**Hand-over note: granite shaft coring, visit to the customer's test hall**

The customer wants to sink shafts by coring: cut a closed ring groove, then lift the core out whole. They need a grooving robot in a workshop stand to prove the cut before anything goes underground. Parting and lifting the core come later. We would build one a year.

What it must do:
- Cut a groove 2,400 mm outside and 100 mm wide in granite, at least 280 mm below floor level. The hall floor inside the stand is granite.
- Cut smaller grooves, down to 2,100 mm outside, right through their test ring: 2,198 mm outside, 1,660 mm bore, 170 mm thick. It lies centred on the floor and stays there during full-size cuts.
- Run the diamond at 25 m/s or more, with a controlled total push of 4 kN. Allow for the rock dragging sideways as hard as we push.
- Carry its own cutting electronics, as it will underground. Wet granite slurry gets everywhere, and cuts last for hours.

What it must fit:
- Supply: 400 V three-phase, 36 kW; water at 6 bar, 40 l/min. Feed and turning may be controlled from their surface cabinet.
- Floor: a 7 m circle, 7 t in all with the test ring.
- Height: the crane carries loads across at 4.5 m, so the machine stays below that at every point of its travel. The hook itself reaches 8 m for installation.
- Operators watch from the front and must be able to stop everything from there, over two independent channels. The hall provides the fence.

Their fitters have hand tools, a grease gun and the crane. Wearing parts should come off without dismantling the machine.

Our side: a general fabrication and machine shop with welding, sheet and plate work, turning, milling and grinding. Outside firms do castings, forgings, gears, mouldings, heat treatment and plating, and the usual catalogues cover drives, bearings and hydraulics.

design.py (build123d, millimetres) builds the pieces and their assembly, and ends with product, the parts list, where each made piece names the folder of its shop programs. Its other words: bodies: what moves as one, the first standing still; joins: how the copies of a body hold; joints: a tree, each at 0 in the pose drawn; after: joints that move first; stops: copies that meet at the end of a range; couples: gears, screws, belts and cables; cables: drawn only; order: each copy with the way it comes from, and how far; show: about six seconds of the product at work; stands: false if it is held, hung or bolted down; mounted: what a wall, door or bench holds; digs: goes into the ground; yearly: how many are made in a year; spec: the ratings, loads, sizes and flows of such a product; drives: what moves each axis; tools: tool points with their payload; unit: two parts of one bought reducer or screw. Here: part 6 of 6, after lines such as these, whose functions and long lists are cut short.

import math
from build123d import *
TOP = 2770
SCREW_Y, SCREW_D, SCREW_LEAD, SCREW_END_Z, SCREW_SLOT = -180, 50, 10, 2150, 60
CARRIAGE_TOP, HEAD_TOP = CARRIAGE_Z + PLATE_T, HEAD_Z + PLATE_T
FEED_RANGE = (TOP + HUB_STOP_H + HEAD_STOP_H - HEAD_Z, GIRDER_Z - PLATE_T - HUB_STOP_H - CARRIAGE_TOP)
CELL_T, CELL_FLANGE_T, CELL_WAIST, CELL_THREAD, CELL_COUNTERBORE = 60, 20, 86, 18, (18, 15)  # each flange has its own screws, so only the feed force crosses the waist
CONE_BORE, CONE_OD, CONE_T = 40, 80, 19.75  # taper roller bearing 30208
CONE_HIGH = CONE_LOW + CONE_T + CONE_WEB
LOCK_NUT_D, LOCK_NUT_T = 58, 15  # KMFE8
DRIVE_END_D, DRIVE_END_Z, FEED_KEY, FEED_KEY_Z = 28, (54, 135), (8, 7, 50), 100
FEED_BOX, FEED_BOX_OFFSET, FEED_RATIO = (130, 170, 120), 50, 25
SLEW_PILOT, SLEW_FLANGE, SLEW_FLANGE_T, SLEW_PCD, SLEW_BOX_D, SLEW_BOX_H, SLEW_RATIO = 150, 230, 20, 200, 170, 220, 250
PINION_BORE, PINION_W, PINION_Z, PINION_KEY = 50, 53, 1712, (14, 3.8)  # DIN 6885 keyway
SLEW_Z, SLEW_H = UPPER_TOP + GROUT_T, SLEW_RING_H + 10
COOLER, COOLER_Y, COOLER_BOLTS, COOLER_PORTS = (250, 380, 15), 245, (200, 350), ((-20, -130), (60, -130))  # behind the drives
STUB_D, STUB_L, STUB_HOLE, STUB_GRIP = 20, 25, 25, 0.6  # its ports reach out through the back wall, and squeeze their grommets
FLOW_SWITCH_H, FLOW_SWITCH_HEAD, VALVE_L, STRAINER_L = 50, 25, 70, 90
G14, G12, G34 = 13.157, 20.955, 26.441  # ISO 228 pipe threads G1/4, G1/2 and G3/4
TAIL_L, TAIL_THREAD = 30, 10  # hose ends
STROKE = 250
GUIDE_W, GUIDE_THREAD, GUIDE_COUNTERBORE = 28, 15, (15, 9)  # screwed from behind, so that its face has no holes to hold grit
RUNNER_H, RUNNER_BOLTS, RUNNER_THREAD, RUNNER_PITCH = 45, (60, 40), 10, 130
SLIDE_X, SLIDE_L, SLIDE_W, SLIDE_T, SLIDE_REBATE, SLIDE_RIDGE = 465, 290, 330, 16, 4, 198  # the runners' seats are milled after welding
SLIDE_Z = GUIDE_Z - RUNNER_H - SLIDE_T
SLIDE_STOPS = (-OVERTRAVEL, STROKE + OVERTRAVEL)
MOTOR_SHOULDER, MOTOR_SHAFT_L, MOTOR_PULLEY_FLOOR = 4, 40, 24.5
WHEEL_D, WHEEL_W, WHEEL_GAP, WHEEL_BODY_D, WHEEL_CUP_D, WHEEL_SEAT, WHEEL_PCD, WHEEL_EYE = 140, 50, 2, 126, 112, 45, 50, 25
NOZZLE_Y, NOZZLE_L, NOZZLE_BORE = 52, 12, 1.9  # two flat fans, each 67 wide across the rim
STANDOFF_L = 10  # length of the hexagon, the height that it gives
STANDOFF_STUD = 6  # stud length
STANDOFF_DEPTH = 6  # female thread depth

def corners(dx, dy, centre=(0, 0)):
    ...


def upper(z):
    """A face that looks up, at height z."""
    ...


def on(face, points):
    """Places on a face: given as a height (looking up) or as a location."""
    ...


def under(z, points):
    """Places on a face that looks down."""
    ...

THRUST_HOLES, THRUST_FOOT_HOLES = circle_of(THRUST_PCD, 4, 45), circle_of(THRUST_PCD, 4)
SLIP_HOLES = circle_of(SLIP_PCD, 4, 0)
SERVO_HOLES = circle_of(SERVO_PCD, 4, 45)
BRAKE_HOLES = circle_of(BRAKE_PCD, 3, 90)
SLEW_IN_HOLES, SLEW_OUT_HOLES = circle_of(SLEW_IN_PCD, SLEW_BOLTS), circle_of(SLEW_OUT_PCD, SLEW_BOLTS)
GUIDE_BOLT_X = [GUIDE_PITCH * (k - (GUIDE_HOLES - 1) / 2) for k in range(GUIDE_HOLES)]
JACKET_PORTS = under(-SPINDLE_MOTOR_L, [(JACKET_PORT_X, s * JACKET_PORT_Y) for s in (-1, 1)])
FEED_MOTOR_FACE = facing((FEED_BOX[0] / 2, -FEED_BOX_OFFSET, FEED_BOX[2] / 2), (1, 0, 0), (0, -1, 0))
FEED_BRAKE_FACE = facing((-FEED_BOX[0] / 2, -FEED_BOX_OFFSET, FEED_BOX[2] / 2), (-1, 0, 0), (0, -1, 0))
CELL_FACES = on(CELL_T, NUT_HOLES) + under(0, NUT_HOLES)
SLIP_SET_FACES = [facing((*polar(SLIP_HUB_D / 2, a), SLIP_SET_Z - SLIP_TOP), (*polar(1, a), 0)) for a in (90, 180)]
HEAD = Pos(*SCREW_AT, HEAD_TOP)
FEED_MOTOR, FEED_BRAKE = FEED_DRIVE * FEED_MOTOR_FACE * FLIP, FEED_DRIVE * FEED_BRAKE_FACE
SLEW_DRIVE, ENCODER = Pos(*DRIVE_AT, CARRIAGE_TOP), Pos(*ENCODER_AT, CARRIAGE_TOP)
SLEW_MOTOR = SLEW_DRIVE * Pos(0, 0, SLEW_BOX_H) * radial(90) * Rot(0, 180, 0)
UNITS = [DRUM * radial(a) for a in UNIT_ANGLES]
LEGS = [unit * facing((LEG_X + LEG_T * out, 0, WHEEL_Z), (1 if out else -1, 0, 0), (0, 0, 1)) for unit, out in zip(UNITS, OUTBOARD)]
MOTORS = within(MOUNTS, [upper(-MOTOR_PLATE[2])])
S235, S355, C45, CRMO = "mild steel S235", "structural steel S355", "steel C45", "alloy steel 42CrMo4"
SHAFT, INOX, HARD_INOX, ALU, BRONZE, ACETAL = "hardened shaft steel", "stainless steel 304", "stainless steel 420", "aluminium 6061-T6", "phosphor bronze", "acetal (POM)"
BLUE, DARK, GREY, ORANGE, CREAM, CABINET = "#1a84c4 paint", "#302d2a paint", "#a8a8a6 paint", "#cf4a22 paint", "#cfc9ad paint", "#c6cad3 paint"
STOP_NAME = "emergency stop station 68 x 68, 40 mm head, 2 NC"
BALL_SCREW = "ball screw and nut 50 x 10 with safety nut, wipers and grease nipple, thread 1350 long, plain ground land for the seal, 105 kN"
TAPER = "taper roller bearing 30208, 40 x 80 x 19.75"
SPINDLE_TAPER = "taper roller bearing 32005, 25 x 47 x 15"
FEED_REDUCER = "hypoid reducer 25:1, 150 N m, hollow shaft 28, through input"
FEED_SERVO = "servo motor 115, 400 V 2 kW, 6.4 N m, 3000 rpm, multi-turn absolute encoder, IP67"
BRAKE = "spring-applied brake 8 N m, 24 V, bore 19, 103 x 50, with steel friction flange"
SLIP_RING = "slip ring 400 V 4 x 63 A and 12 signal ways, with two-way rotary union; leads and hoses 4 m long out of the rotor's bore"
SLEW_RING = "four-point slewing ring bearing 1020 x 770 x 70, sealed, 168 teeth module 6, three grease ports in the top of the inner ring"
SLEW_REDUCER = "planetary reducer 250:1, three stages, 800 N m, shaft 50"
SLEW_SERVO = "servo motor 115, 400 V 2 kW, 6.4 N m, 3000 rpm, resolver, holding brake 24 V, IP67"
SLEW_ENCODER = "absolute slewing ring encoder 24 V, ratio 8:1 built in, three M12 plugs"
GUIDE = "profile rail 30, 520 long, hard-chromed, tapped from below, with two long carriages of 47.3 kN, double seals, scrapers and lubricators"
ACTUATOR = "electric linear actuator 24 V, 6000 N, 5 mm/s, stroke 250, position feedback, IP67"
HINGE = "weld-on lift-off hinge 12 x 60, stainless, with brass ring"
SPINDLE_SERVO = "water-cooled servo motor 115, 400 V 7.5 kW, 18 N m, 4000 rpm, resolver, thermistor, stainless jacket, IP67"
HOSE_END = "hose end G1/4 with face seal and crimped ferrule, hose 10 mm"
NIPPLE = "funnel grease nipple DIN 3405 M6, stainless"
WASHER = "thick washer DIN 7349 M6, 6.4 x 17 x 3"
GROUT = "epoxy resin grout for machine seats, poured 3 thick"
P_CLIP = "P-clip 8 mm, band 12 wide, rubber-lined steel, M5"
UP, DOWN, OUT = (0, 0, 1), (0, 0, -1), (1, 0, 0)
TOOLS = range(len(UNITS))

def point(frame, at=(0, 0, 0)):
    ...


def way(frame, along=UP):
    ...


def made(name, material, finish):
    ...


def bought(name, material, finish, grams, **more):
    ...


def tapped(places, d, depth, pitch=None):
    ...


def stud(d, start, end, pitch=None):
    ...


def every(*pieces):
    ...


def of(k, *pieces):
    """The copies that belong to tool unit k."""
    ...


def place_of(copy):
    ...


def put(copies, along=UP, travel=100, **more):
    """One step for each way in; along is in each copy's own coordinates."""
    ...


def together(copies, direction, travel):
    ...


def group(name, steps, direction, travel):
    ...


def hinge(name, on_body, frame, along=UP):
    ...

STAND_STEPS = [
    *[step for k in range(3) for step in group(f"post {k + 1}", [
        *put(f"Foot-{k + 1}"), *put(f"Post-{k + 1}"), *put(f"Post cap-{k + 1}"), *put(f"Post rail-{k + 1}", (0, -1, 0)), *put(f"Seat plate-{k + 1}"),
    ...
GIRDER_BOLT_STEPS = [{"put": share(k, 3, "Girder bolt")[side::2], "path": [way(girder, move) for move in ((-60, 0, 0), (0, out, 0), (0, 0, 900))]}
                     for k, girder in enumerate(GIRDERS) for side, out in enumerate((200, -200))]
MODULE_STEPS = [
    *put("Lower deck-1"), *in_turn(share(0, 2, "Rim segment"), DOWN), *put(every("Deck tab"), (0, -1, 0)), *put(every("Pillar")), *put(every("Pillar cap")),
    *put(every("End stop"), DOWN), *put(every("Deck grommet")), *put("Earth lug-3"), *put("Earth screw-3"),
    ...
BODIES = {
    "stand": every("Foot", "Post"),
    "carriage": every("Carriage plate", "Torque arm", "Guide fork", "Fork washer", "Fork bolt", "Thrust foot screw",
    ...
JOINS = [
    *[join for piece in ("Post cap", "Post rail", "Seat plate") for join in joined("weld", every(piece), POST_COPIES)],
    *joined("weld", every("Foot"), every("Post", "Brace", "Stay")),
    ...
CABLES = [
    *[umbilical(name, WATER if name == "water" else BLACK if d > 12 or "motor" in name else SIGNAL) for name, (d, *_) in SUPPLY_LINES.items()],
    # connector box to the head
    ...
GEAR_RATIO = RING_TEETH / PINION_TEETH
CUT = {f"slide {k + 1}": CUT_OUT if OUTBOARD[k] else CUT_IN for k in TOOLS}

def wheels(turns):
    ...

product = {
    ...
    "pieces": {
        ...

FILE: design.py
        "Shield bolt": {"bought": "ISO4017 M10x20"},
        "Corner panel": made("Corner panel", S235, "#77796d paint"),
        "Side panel": made("Side panel", S235, "#77796d paint"),
        "Panel bolt": {"bought": "ISO4017 M8x16"},
        "Station base": bought(STOP_NAME, "abs", "grey plastic", 71),
        "Station lid": bought(STOP_NAME, "abs", "yellow plastic", 40),
        "Station collar": bought(STOP_NAME, "pa6", "black plastic", 14),
        "Station head": bought(STOP_NAME, "pa6", "red plastic", 14),
        "Station screw": {"bought": "ISO4762 M4x10"},
        "Station grommet": bought("sealing and gripping grommet M20, cable 7 to 10, IP67, epdm", "rubber", "black rubber", 3),
        "Station plug": bought("closed grommet M20, IP67, epdm", "rubber", "black rubber", 2),
        "Clip band": bought(P_CLIP, "zinc steel", "zinc steel", 4.9),
        "Clip liner": bought(P_CLIP, "rubber", "black rubber", 0.9, flexible=True),
        "Clip screw": {"bought": "ISO4762 M5x8"},
        "Earth lug": bought("bare ring terminal 16 mm2, M8", "copper, tinned", "tin", 4.5),
        "Earth screw": {"bought": "ISO4762 M8x12"},
        "Cleat": made("Cleat", S235, DARK),
        "Bearer": made("Bearer", S235, DARK),
        "Bearer bolt": {"bought": "ISO4762 M10x16"},
        "Step": made("Step", S235, DARK),
        "Granite ring": bought("granite test ring 2200 x 1660 x 170", "granite", "#8f8e88 stone", 725000, prop=True),
        "Hub plate": made("Hub plate", S355, DARK),
        "Hub post": made("Hub post", S235, BLUE),
        "Shelf": made("Shelf", S355, DARK),
        "Chord": made("Chord", S235, BLUE),
        "Web": made("Web", S235, BLUE),
        "End plate": made("End plate", S235, BLUE),
        "Girder strap": made("Girder strap", S235, BLUE),
        "Box plate": made("Box plate", S235, BLUE),
        "Girder shim": made("Girder shim", S235, BLUE),
        "Girder bolt": {"bought": "ISO4017 M16x40"},
        "Connector box": bought("connector box IP66 with terminals, glands for 400 V 63 A, and separate sockets for motors, feedback and signals", "stainless steel", "light grey paint", 9000),
        "Hose coupler": bought("bulkhead block with two pairs of hose couplings G3/4", "stainless steel", "stainless steel", 3200),
        "Box screw": {"bought": "ISO4762 M8x12"},
        "Mast bush": made("Mast bush", BRONZE, "bronze"),
        "Bush screw": {"bought": "ISO4762 M8x45"},
        "Mast wiper": bought("metal-cased rod wiper 170 x 185 x 10, polyurethane", "rubber", "black rubber", 75),
        "Column bush": made("Column bush", BRONZE, "bronze"),
        "Column wiper": bought("metal-cased rod wiper 50 x 60 x 7, polyurethane", "rubber", "black rubber", 12),
        "Bush washer": bought(WASHER, "steel", "zinc steel", 4.5),
        "Column bush screw": {"bought": "ISO4762 M6x35"},
        "Bush nipple": bought(NIPPLE, "stainless steel", "stainless steel", 2, threads=stud(6, 0, -6)),
        "Hub stop": made("Hub stop", S235, DARK),
        "Hub stop screw": {"bought": "ISO4762 M10x45"},
        "Limit switch": bought("inductive limit switch M18 x 1, 24 V, 12 mm range, M12 plug", "brass", "nickel", 70, threads=stud(18, 0, -39)),
        "Nut block": made("Nut block", ALU, "aluminium"),
        "Block screw": {"bought": "ISO4762 M12x50"},
        "Load cell": bought("ring load cell 100 kN, tension and compression, 75 x 110 x 60, two tapped flanges, 4 to 20 mA", "stainless steel", "dark grey paint", 1600, threads=tapped(CELL_FACES, 10, CELL_THREAD)),
        "Cell screw": {"bought": "ISO4762 M10x160"},
        "Ball nut": bought(BALL_SCREW, "steel", "ground steel", 2300),
        "Nut screw": {"bought": "ISO4762 M10x30"},
        "Carriage plate": made("Carriage plate", S355, DARK),
        "Torque arm": made("Torque arm", S355, DARK),
        "Guide fork": made("Guide fork", BRONZE, "bronze"),
        "Fork washer": {"bought": "ISO7089 M16"},
        "Fork bolt": {"bought": "ISO4017 M16x40"},
        "Pinion guard": made("Pinion guard", S235, DARK),
        "Loop riser": made("Loop riser", S235, DARK),
        "Riser screw": {"bought": "ISO4762 M10x45"},
        "Riser clamp": made("Riser clamp", ACETAL, "black plastic"),
        "Riser clamp washer": bought(WASHER, "steel", "zinc steel", 4.5),
        "Riser clamp screw": {"bought": "ISO4762 M6x50"},
        "Mast": made("Mast", SHAFT, "chrome"),
        "Column": made("Column", SHAFT, "chrome"),
        "Mast screw": {"bought": "ISO4762 M12x45"},
        "Column screw": {"bought": "ISO4762 M20x60"},
        "Head plate": made("Head plate", S355, DARK),
        "Head stop": made("Head stop", S235, DARK),
        "Head stop screw": {"bought": "ISO4762 M10x45"},
        "Loop arm": made("Loop arm", S235, DARK),
        "Loop arm screw": {"bought": "ISO4762 M10x40"},
        "Head clamp": made("Head clamp", ACETAL, "black plastic"),
        "Head clamp washer": bought(WASHER, "steel", "zinc steel", 4.5),
        "Head clamp screw": {"bought": "ISO4762 M6x65"},
        "Tube bush": made("Tube bush", BRONZE, "bronze"),
        "Thrust housing": made("Thrust housing", C45, "zinc steel"),
        "Thrust seal": bought("rotary shaft seal 50 x 80 x 8, type A, nbr", "rubber", "black rubber", 48),
        "Taper cup": bought(TAPER, "bearing steel 100Cr6", "ground steel", 139),
        "Taper cone": bought(TAPER, "bearing steel 100Cr6", "ground steel", 281),
        "Ball screw": bought(BALL_SCREW, "steel", "ground steel", 21000, threads=stud(CONE_BORE, CONE_HIGH + CONE_T - 2, DRIVE_END_Z[0], 1.5)),
        "Lock nut": bought("self-locking shaft nut KMFE8, M40 x 1.5, 80 kN", "steel", "blackened steel", 145, threads=tapped([upper(LOCK_NUT_T)], CONE_BORE, LOCK_NUT_T, 1.5)),
        "Feed key": bought("parallel key DIN6885 A 8 x 7 x 50, steel C45", "steel C45", "bright steel", 21),
        "Thrust screw": {"bought": "ISO4762 M10x100"},
        "Thrust foot screw": {"bought": "ISO4762 M10x40"},
        "Feed reducer case": bought(FEED_REDUCER, "aluminium", CREAM, 6200, threads=tapped(under(0, THRUST_HOLES), 10, 19) + tapped(on(FEED_MOTOR_FACE, SERVO_HOLES), 8, 17) + tapped(on(FEED_BRAKE_FACE, BRAKE_HOLES), 5, 15)),
        "Feed reducer output": bought(FEED_REDUCER, "steel", "ground steel", 1300),
        "Feed reducer input": bought(FEED_REDUCER, "steel", "ground steel", 750),
        "Feed stator": bought(FEED_SERVO, "aluminium and steel", CREAM, 5600),
        "Feed rotor": bought(FEED_SERVO, "steel", "ground steel", 2400),
        "Brake body": bought(BRAKE, "steel", "blackened steel", 1790),
        "Brake disc": bought(BRAKE, "steel", "black", 160),
        "Brake screw": {"bought": "ISO4762 M5x60"},
        "Motor screw": {"bought": "ISO4762 M8x25"},
        "Lantern post": made("Lantern post", S235, "zinc steel"),
        "Lantern foot screw": {"bought": "ISO4762 M10x45"},
        "Lantern plate": made("Lantern plate", ALU, CREAM),
        "Lantern screw": {"bought": "ISO4762 M10x40"},
        "Slip ring stator": bought(SLIP_RING, "aluminium", "black paint", 6500, threads=tapped(on(0, SLIP_HOLES), 8, 18)),
        "Slip ring rotor": bought(SLIP_RING, "stainless steel", "stainless steel", 5000, threads=tapped(SLIP_SET_FACES, 8, 16)),
        "Slip ring sleeve": bought("round spacer M8 x 30, plain, outside 12", "stainless steel", "stainless steel", 14),
        "Slip ring grommet": bought("rubber grommet for a 22 mm hole, 22 x 12, 20 mm panel, epdm", "rubber", "black rubber", 8),
        "Slip ring screw": {"bought": "ISO4762 M8x45"},
        "Slip ring set screw": {"bought": "ISO4026 M8x16"},
        "Head cap": made("Head cap", "aluminium 5052-H32", CREAM),
        "Cap screw": {"bought": "ISO4762 M6x12"},
        "Slew inner ring": bought(SLEW_RING, "alloy steel 42CrMo4", "blackened steel", 68000, threads=tapped(on(SLEW_H, SLEW_IN_HOLES), 16, 37)),
        "Slew outer ring": bought(SLEW_RING, "alloy steel 42CrMo4", "blackened steel", 84000),
        "Ring grout": bought(GROUT, "epoxy resin", "grey plastic", 830),
        "Inner ring screw": {"bought": "ISO4762 M16x55"},
        "Ring nipple": bought(NIPPLE, "stainless steel", "stainless steel", 2, threads=stud(6, 0, -6)),
        "Outer ring screw": {"bought": "ISO4762 M16x70"},
        "Slew reducer case": bought(SLEW_REDUCER, "cast iron", "#d9d6cc paint", 21000, threads=tapped(on(SLEW_BOX_H, SERVO_HOLES), 8, 17)),
        "Slew reducer output": bought(SLEW_REDUCER, "steel", "ground steel", 9500, threads=tapped(under(PINION_Z - CARRIAGE_TOP + 1, [(0, 0)]), 12, 28)),
        "Slew reducer input": bought(SLEW_REDUCER, "steel", "ground steel", 700),
        "Slew reducer screw": {"bought": "ISO4762 M12x40"},
        "Slew stator": bought(SLEW_SERVO, "aluminium and steel", "black paint", 6500),
        "Slew rotor": bought(SLEW_SERVO, "steel", "ground steel", 2400),
        "Slew pinion": made("Slew pinion", CRMO, "blackened steel"),
        "Pinion washer": made("Pinion washer", S235, "zinc steel"),
        "Pinion screw": {"bought": "ISO10642 M12x30"},
        "Encoder case": bought(SLEW_ENCODER, "aluminium", "aluminium", 420),
        "Encoder shaft": bought(SLEW_ENCODER, "stainless steel", "stainless steel", 150),
        "Encoder screw": {"bought": "ISO4762 M6x16"},
        "Measuring pinion": made("Measuring pinion", ACETAL, "white plastic"),
        "Pinion set screw": {"bought": "ISO4026 M6x12"},
        "Upper deck": made("Upper deck", S355, GREY),
        "Lower deck": made("Lower deck", S355, GREY),
        "Rim segment": made("Rim segment", S235, GREY),
        "Pillar": made("Pillar", S235, GREY),
        "Pillar cap": made("Pillar cap", S235, GREY),
        "Pillar screw": {"bought": "ISO4762 M16x45"},
        "Service tube": made("Service tube", INOX, "stainless steel"),
        "Service flange": made("Service flange", INOX, "stainless steel"),
        "Flange screw": {"bought": "ISO4762 M8x30"},
        "Deck seal": bought("split cable entry seal for an 80 mm hole, five ways, with strain relief, epdm", "rubber", "black rubber", 140),
        "Cabinet shell": made("Cabinet shell", INOX, CABINET),
        "Gland side": made("Gland side", INOX, CABINET),
        "Cabinet side": made("Cabinet side", INOX, CABINET),
        "Cabinet frame": made("Cabinet frame", INOX, CABINET),
        "Door seal": made("Door seal", "foam", "black rubber"),
        "Door spacer": bought("round spacer M5 x 4, plain, outside 10", "stainless steel", "stainless steel", 2),
        "Cabinet door": made("Cabinet door", INOX, "#b0a595 paint"),
        "Door screw": {"bought": "ISO4762 M5x12"},
        "Hinge pin": bought(HINGE, "stainless steel", "stainless steel", 32),
        "Hinge ring": bought(HINGE, "brass", "brass", 0.6),
        "Hinge socket": bought(HINGE, "stainless steel", "stainless steel", 19),
        "Floor seal": bought("bonded seal M10, 10.7 x 16 x 1.5, nitrile, 400 bar", "zinc steel", "zinc steel", 1),
        "Cabinet screw": {"bought": "ISO4762 M10x20"},
        "Wall grommet": bought("sealing grommet M25 for a 20 mm pipe, IP67, epdm", "rubber", "black rubber", 3),
        "Deck grommet": bought("rubber grommet for a 60 mm hole, 60 x 54, 25 mm panel, epdm", "rubber", "black rubber", 22),
        "Large gland": bought("cable gland M50 x 1.5, nylon, IP68, multi-hole seal", "pa6", "white plastic", 120, threads=stud(50, 0, -17, 1.5)),
        "Large gland nut": bought("gland lock nut M50 x 1.5, nylon", "pa6", "white plastic", 14, threads=tapped([upper(10)], 50, 10, 1.5)),
        "Small gland": bought("cable gland M32 x 1.5, nylon, IP68, two-hole seal", "pa6", "light grey plastic", 32, threads=stud(32, 0, -11.6, 1.5)),
        "Small gland nut": bought("gland lock nut M32 x 1.5, nylon", "pa6", "light grey plastic", 5, threads=tapped([upper(6.4)], 32, 6.4, 1.5)),
        "Chassis boss": made("Chassis boss", INOX, "stainless steel"),
        "Chassis plate": made("Chassis plate", "aluminium 5052-H32", "aluminium"),
        "Chassis screw": {"bought": "ISO4762 M8x20"},
        "Spindle drive": bought("servo drive 400 V, 18 A, 36 A peak, safe torque off, cold plate", "aluminium", "dark grey plastic", 3300),
        "Cold plate": bought("water cold plate 250 x 380 x 15, 2 kW, stainless tube, ports G1/4, 10 bar", "aluminium", "aluminium", 4100, threads=tapped(on(0, corners(*COOLER_BOLTS)), 5, 12) + tapped(under(-COOLER[2] - STUB_L, COOLER_PORTS), G14, TAIL_THREAD + 2)),
        "Cold plate screw": {"bought": "ISO4762 M5x16"},
        "Top hat rail": bought("top hat rail EN 60715 35 x 7.5, 500 long", "steel", "zinc steel", 165),
        "Drive breaker": bought("circuit breaker 3-pole 400 V 20 A, rail clip", "pa6", "white plastic", 360),
        "Contactor": bought("safety contactor 400 V 65 A, coil 24 V, rail clip", "pa6", "dark grey plastic", 900),
        "Breaker": bought("circuit breaker 3-pole 400 V 63 A with earth leakage trip type B, rail clip", "pa6", "white plastic", 520),
        "Supply breaker": bought("circuit breaker 3-pole 400 V 4 A, rail clip", "pa6", "white plastic", 340),
        "Actuator driver": bought("DC motor driver 24 V, 5 channels of 10 A, safe stop input, rail clip", "pa6", "green plastic", 320),
        "Controller": bought("programmable controller 24 V with fieldbus and RS-485, rail clip", "pa6", "grey plastic", 380),
        "Safety controller": bought("safety controller 24 V, two channels, rail clip", "pa6", "yellow plastic", 300),
        "Circuit protector": bought("electronic fuse 24 V, four channels of 2 to 25 A, rail clip", "pa6", "blue plastic", 240),
        "Power supply": bought("power supply 3 x 400 V to 24 V 960 W, 40 A, 110 x 125 x 150, rail clip", "aluminium", "aluminium", 2470),
        "Busbar": bought("insulated comb busbar 3-pole 400 V 63 A, 12 ways", "copper", "light grey plastic", 150),
        "Terminal strip": bought("earth terminal strip 12-way, 16 mm2, bonded to its plate", "pa6", "grey plastic", 260),
        "Gear screw": {"bought": "ISO4762 M5x12"},
        "Hat rail screw": {"bought": "ISO4762 M5x8"},
        "Board pillar": bought("male-female hexagon standoff M3 x 10 + 6, 5.5 across flats, brass", "brass", "brass", 2.23, threads=stud(3, -0.75, -STANDOFF_STUD) + tapped([upper(STANDOFF_L)], 3, STANDOFF_DEPTH)),
        "Sensor board": made("Sensor board", "FR4", "green"),
        "Board screw": {"bought": "ISO4762 M3x6"},
        "Manifold": made("Manifold", ALU, "aluminium"),
        "Manifold screw": {"bought": "ISO4762 M8x55"},
        "Water valve": bought("solenoid water valve G1/2, 24 V 8 W, 10 bar", "brass", "brass", 520, threads=stud(G12, 0, -13) + tapped([upper(VALVE_L)], G12, 15)),
        "Strainer": bought("Y strainer G1/2 with hose barb, 0.5 mm stainless screen, 16 bar", "brass", "brass", 210, threads=stud(G12, 0, -13)),
        "Flow switch": bought("in-line flow switch G1/4, 24 V, opens under 5 l/min, 10 bar", "brass", "brass", 190, threads=stud(G14, 0, -TAIL_THREAD) + tapped([upper(FLOW_SWITCH_H)], G14, TAIL_THREAD + 2)),
        "Hose tail": bought(HOSE_END, "stainless steel", "stainless steel", 38, threads=stud(G14, 0, -TAIL_THREAD)),
        "Jacket tail": bought(HOSE_END, "stainless steel", "stainless steel", 38, threads=stud(G14, 0, -TAIL_THREAD)),
        "Cold plate tail": bought(HOSE_END, "stainless steel", "stainless steel", 38, threads=stud(G14, 0, -TAIL_THREAD)),
        "Slurry pump": bought("diaphragm slurry pump 24 V 150 W, 40 l/min", "cast iron", "dark grey paint", 11000),
        "Pump screw": {"bought": "ISO4762 M10x30"},
        "Rail bed": made("Rail bed", S355, GREY),
        "Bed grout": bought(GROUT, "epoxy resin", "grey plastic", 820),
        "Bed screw": {"bought": "ISO4762 M12x45"},
        "Guide rail": bought(GUIDE, "bearing steel", "chrome", 2390, threads=tapped(under(0, [(x, 0) for x in GUIDE_BOLT_X]), 8, GUIDE_THREAD)),
        "Guide runner": bought(GUIDE, "bearing steel", "ground steel", 1160, threads=tapped(on(RUNNER_H, corners(*RUNNER_BOLTS)), 8, RUNNER_THREAD)),
        "Rail screw": {"bought": "ISO4762 M8x20"},
        "End stop": made("End stop", S235, GREY),
        "Deck tab": made("Deck tab", S355, GREY),
        "Actuator case": bought(ACTUATOR, "aluminium and zinc", "dark grey paint", 1560),
        "Actuator rod": bought(ACTUATOR, "stainless steel", "chrome", 740),
        "Actuator bolt": {"bought": "ISO4762 M10x45"},
        "Actuator nut": {"bought": "ISO7040 M10"},
        "Slide plate": made("Slide plate", S355, ORANGE),
        "Runner screw": {"bought": "ISO4762 M8x25"},
        "Slide tab": made("Slide tab", S355, ORANGE),
        "Cheek": made("Cheek", S355, ORANGE),
        "Carrier plate": made("Carrier plate", S355, ORANGE),
        "Bulkhead": made("Bulkhead", S355, ORANGE),
        "Leg shim": made("Leg shim", INOX, "stainless steel"),
        "Cheek washer": bought("large washer ISO 7093 M12, 13 x 37 x 3, 300 HV", "steel", "zinc steel", 22),
        "Cheek screw": {"bought": "ISO4762 M12x35"},
        "Leg dowel": bought("hardened dowel pin ISO 8735 10 x 30, m6, with pulling thread", "steel", "ground steel", 16),
        "Lance stay": made("Lance stay", INOX, "stainless steel"),
        "Lance": made("Lance", INOX, "stainless steel"),
        "Lance elbow": bought("elbow hose end R3/4 with crimped ferrule, hose 19 mm", "stainless steel", "stainless steel", 230, threads=stud(G34, 0, -14.5)),
        "Level probe": bought("capacitive level probe M18 x 1 with a sheathed rod 8 x 470, 24 V, 0 to 10 V, M12 plug", "stainless steel", "stainless steel", 220, threads=stud(18, 0, -45)),
        "Leg": made("Leg", C45, "#4b4a4c paint"),
        "Cover ring": bought("O-ring 400 x 2.5, nbr", "rubber", "black rubber", 8),
        "Flange ring": {"bought": "ORING 70x2.5"},
        "Leg cover": made("Leg cover", S235, "#4b4a4c paint"),
        "Cover screw": {"bought": "ISO10642 M5x16"},
        "End cap": bought("end cap seal 68 x 6, nbr on steel", "rubber", "black rubber", 35),
        "Belt plug": bought("taper screw plug DIN906 M10x1, stainless, hexagon socket 5", "stainless steel", "stainless steel", 4, threads=stud(10, 0, -8, 1)),
        "Motor plate": made("Motor plate", S235, ORANGE),
        "Motor ring": {"bought": "ORING 80x2.5"},
        "Motor plate screw": {"bought": "ISO7380 M8x50"},
        "Tension bar": made("Tension bar", S235, "zinc steel"),
        "Tension screw": {"bought": "ISO4762 M8x25"},
        "Draw screw": {"bought": "ISO4762 M6x25"},
        "Spindle stator": bought(SPINDLE_SERVO, "aluminium and steel", ORANGE, 10500, threads=tapped(JACKET_PORTS, G14, TAIL_THREAD + 2)),
        "Spindle rotor": bought(SPINDLE_SERVO, "steel", "ground steel", 4600, threads=tapped([upper(MOTOR_SHAFT_L)], 6, 16)),
        "Motor pulley": bought("timing pulley HTD 8M, 26 teeth, 20 mm belt, without flanges, bore 19, keyway", "steel", "blackened steel", 540),
        "Pulley": bought("timing pulley HTD 8M, 26 teeth, 20 mm belt, bore 20, keyway, hub ground to 35", "steel", "blackened steel", 490),
        "Pulley washer": made("Pulley washer", S235, "zinc steel"),
        "Pulley screw": {"bought": "ISO10642 M6x16"},
        "Spindle washer": made("Spindle washer", S235, "zinc steel"),
        "Spindle screw": {"bought": "ISO10642 M8x20"},
        "Belt": bought("timing belt round-tooth 8 mm, high-power grade, 20 wide, endless, 1216 long, 152 teeth", "rubber", "black rubber", 116, flexible=True),
        "Spindle housing": made("Spindle housing", C45, "zinc steel"),
        "Housing screw": {"bought": "ISO4762 M6x16"},
        "Spindle cup": bought(SPINDLE_TAPER, "bearing steel 100Cr6", "ground steel", 36),
        "Spindle cone": bought(SPINDLE_TAPER, "bearing steel 100Cr6", "ground steel", 74),
        "Bearing shim": bought("support washer DIN 988 25 x 35 x 2, ground to fit", "steel", "ground steel", 7),
        "Spindle seal": bought("rotary shaft seal 35 x 47 x 7, type A, fkm, stainless spring", "rubber", "black rubber", 13),
        "Belt room seal": bought("rotary shaft seal 35 x 47 x 4.5, type A, fkm", "rubber", "black rubber", 8),
        "Spindle": made("Spindle", HARD_INOX, "ground steel"),
        "Spindle key": bought("parallel key DIN6885 A 6 x 6 x 14, steel C45", "steel C45", "bright steel", 4),
        "Spindle nipple": bought(NIPPLE, "stainless steel", "stainless steel", 2, threads=stud(6, 0, -6)),
        "Wheel body": made("Wheel body", S355, "#8fbfb0 paint"),
        "Diamond rim": bought("diamond rim 140 x 126 x 50, grit in sintered bronze", "bronze", "#c4c8c2 metal", 1050),
        "Wheel screw": {"bought": "ISO10642 M6x12"},
        "Spray block": made("Spray block", ALU, "aluminium"),
        "Spray screw": {"bought": "ISO4762 M8x50"},
        "Spray plug": bought("taper screw plug DIN906 R1/4, stainless, hexagon socket", "stainless steel", "stainless steel", 8, threads=stud(G14, 0, -TAIL_THREAD)),
        "Nozzle": bought("flat fan nozzle G1/4, 110 degrees, 4 l/min at 6 bar", "stainless steel", "stainless steel", 18, threads=stud(G14, 0, -TAIL_THREAD)),
    },
    "bodies": BODIES,
    "joins": JOINS,
    "joints": [
        {"name": "feed", "type": "slide", "on": "stand", "moves": "carriage", "at": [0, 0, TOP], "axis": UP, "range": FEED_RANGE, "after": CUT},
        {"name": "slew", "type": "hinge", "on": "carriage", "moves": "drum", "at": [0, 0, SLEW_Z + SLEW_H / 2], "axis": UP},
        hinge("feed screw", "carriage", HEAD), hinge("feed motor", "carriage", FEED_MOTOR),
        hinge("slew pinion", "carriage", SLEW_DRIVE), hinge("slew motor", "carriage", SLEW_MOTOR, DOWN), hinge("slew encoder", "carriage", ENCODER),
        *[joint for k in TOOLS for slide in [f"slide {k + 1}"] for joint in (
            {"name": slide, "type": "slide", "on": "drum", "moves": slide, "at": point(UNITS[k], (SLIDE_X, 0, SLIDE_Z + SLIDE_T)), "axis": way(UNITS[k], OUT), "range": [0, STROKE]},
            hinge(f"spindle {k + 1}", slide, LEGS[k]), hinge(f"spindle motor {k + 1}", slide, MOTORS[k]))]],
    "stops": [
        {"joint": "feed", "at": FEED_RANGE[0], "between": ["Head stop-1", "Hub stop-1"]}, {"joint": "feed", "at": FEED_RANGE[1], "between": ["Carriage plate-1", "Hub stop-3"]},
        *[{"joint": f"slide {k + 1}", "at": end, "between": [f"Slide plate-{k + 1}", stop]} for k in TOOLS for end, stop in zip(SLIDE_STOPS, of(k, "End stop"))]],
    "couples": [
        {"follows": "feed screw", "drive": "feed", "ratio": 360 / SCREW_LEAD, "between": ["Ball screw-1", "Ball nut-1"], "unit": True},
        {"follows": "feed motor", "drive": "feed screw", "ratio": FEED_RATIO, "between": ["Feed reducer input-1", "Feed reducer output-1"], "unit": True},
        {"follows": "slew pinion", "drive": "slew", "ratio": -GEAR_RATIO, "between": ["Slew pinion-1", "Slew outer ring-1"]},
        {"follows": "slew encoder", "drive": "slew", "ratio": -GEAR_RATIO, "between": ["Measuring pinion-1", "Slew outer ring-1"]},
        {"follows": "slew motor", "drive": "slew pinion", "ratio": SLEW_RATIO, "between": ["Slew reducer input-1", "Slew reducer output-1"], "unit": True},
        *[{"follows": f"spindle motor {n}", "drive": f"spindle {n}", "between": [f"Motor pulley-{n}", f"Pulley-{n}"], "belt": f"Belt-{n}"} for n in (k + 1 for k in TOOLS)]],
    "drives": [
        {"joint": "feed", "by": ["Feed stator-1", "Feed rotor-1"], "rated": 50000, "peak": 75000, "speed": 20, "brake": True},
        {"joint": "slew", "by": ["Slew stator-1", "Slew rotor-1"], "rated": 6000, "peak": 9000, "speed": 9, "brake": True},
        *[drive for n in (k + 1 for k in TOOLS) for drive in (
            {"joint": f"slide {n}", "by": [f"Actuator case-{n}", f"Actuator rod-{n}"], "rated": 6000, "peak": 6000, "speed": 5},
            {"joint": f"spindle {n}", "by": [f"Spindle stator-{n}", f"Spindle rotor-{n}"], "rated": 17, "peak": 36, "speed": 24000})]],
    "tools": [{"on": f"Spindle housing-{k + 1}", "at": point(LEGS[k], (0, 0, WHEEL_GAP + WHEEL_W / 2)), "payload_kg": 100} for k in TOOLS],  # no load but the rock's push of 1 kN on a wheel
    "cables": CABLES,
    "order": [*STAND_STEPS, *put("Granite ring-1", travel=3000), *group("module", MODULE_STEPS, UP, 2600), *put(every("Girder shim"), OUT), *GIRDER_BOLT_STEPS,
              *put("Guide fork-1", (0, -1, 0)), *put(every("Fork washer")), *put(every("Fork bolt")),
              *group("platform", [*together(every("Bearer"), UP, 50), *put("Step-1")], UP, 150), *put(every("Bearer bolt"))],
    "show": [
        {"move": {**CUT, **wheels(2)}, "seconds": 1.2},
        {"move": {"feed": -200, "slew": 40, **wheels(6)}, "seconds": 1, "steady": True},
        {"move": {"feed": -350, "slew": 220, **wheels(16)}, "seconds": 2.6, "steady": True},
        {"move": {"feed": 100, "slew": 240, **wheels(18)}, "seconds": 1.2},
        {"move": {slide: 0 for slide in CUT}, "seconds": 0.7}],
    "stands": False,
    # Each foot stands on four M20 anchors. The test ring, which is the workpiece, is bedded in mortar, since its weight alone would not
    # hold it against the wheels. At the lower stop the wheels are 320 below the floor, and the carriers still 17 above the ring.
    # Anchors and mortar belong to the floor and are not drawn
    "mounted": every("Foot", "Granite ring"),
    "digs": every("Diamond rim", "Wheel body", "Leg", "Leg cover", "Spray block", "Lance", "Level probe"),
    "spec": {"grams": 5_600_000, "volts": 400, "watts": 36000,
             "flows": [{"of": "water", "bar": 6, "in": point(place_of("Strainer-1"), (0, 0, STRAINER_L - 5)), "out": point(place_of("Hose tail-5"), (0, 0, 25)), "bore": 6},
                       {"of": "water", "bar": 6, "in": point(place_of("Hose tail-1"), (0, 0, 25)), "out": point(place_of("Nozzle-2"), (0, 0, NOZZLE_L - 3)), "bore": 1.5}]},
}
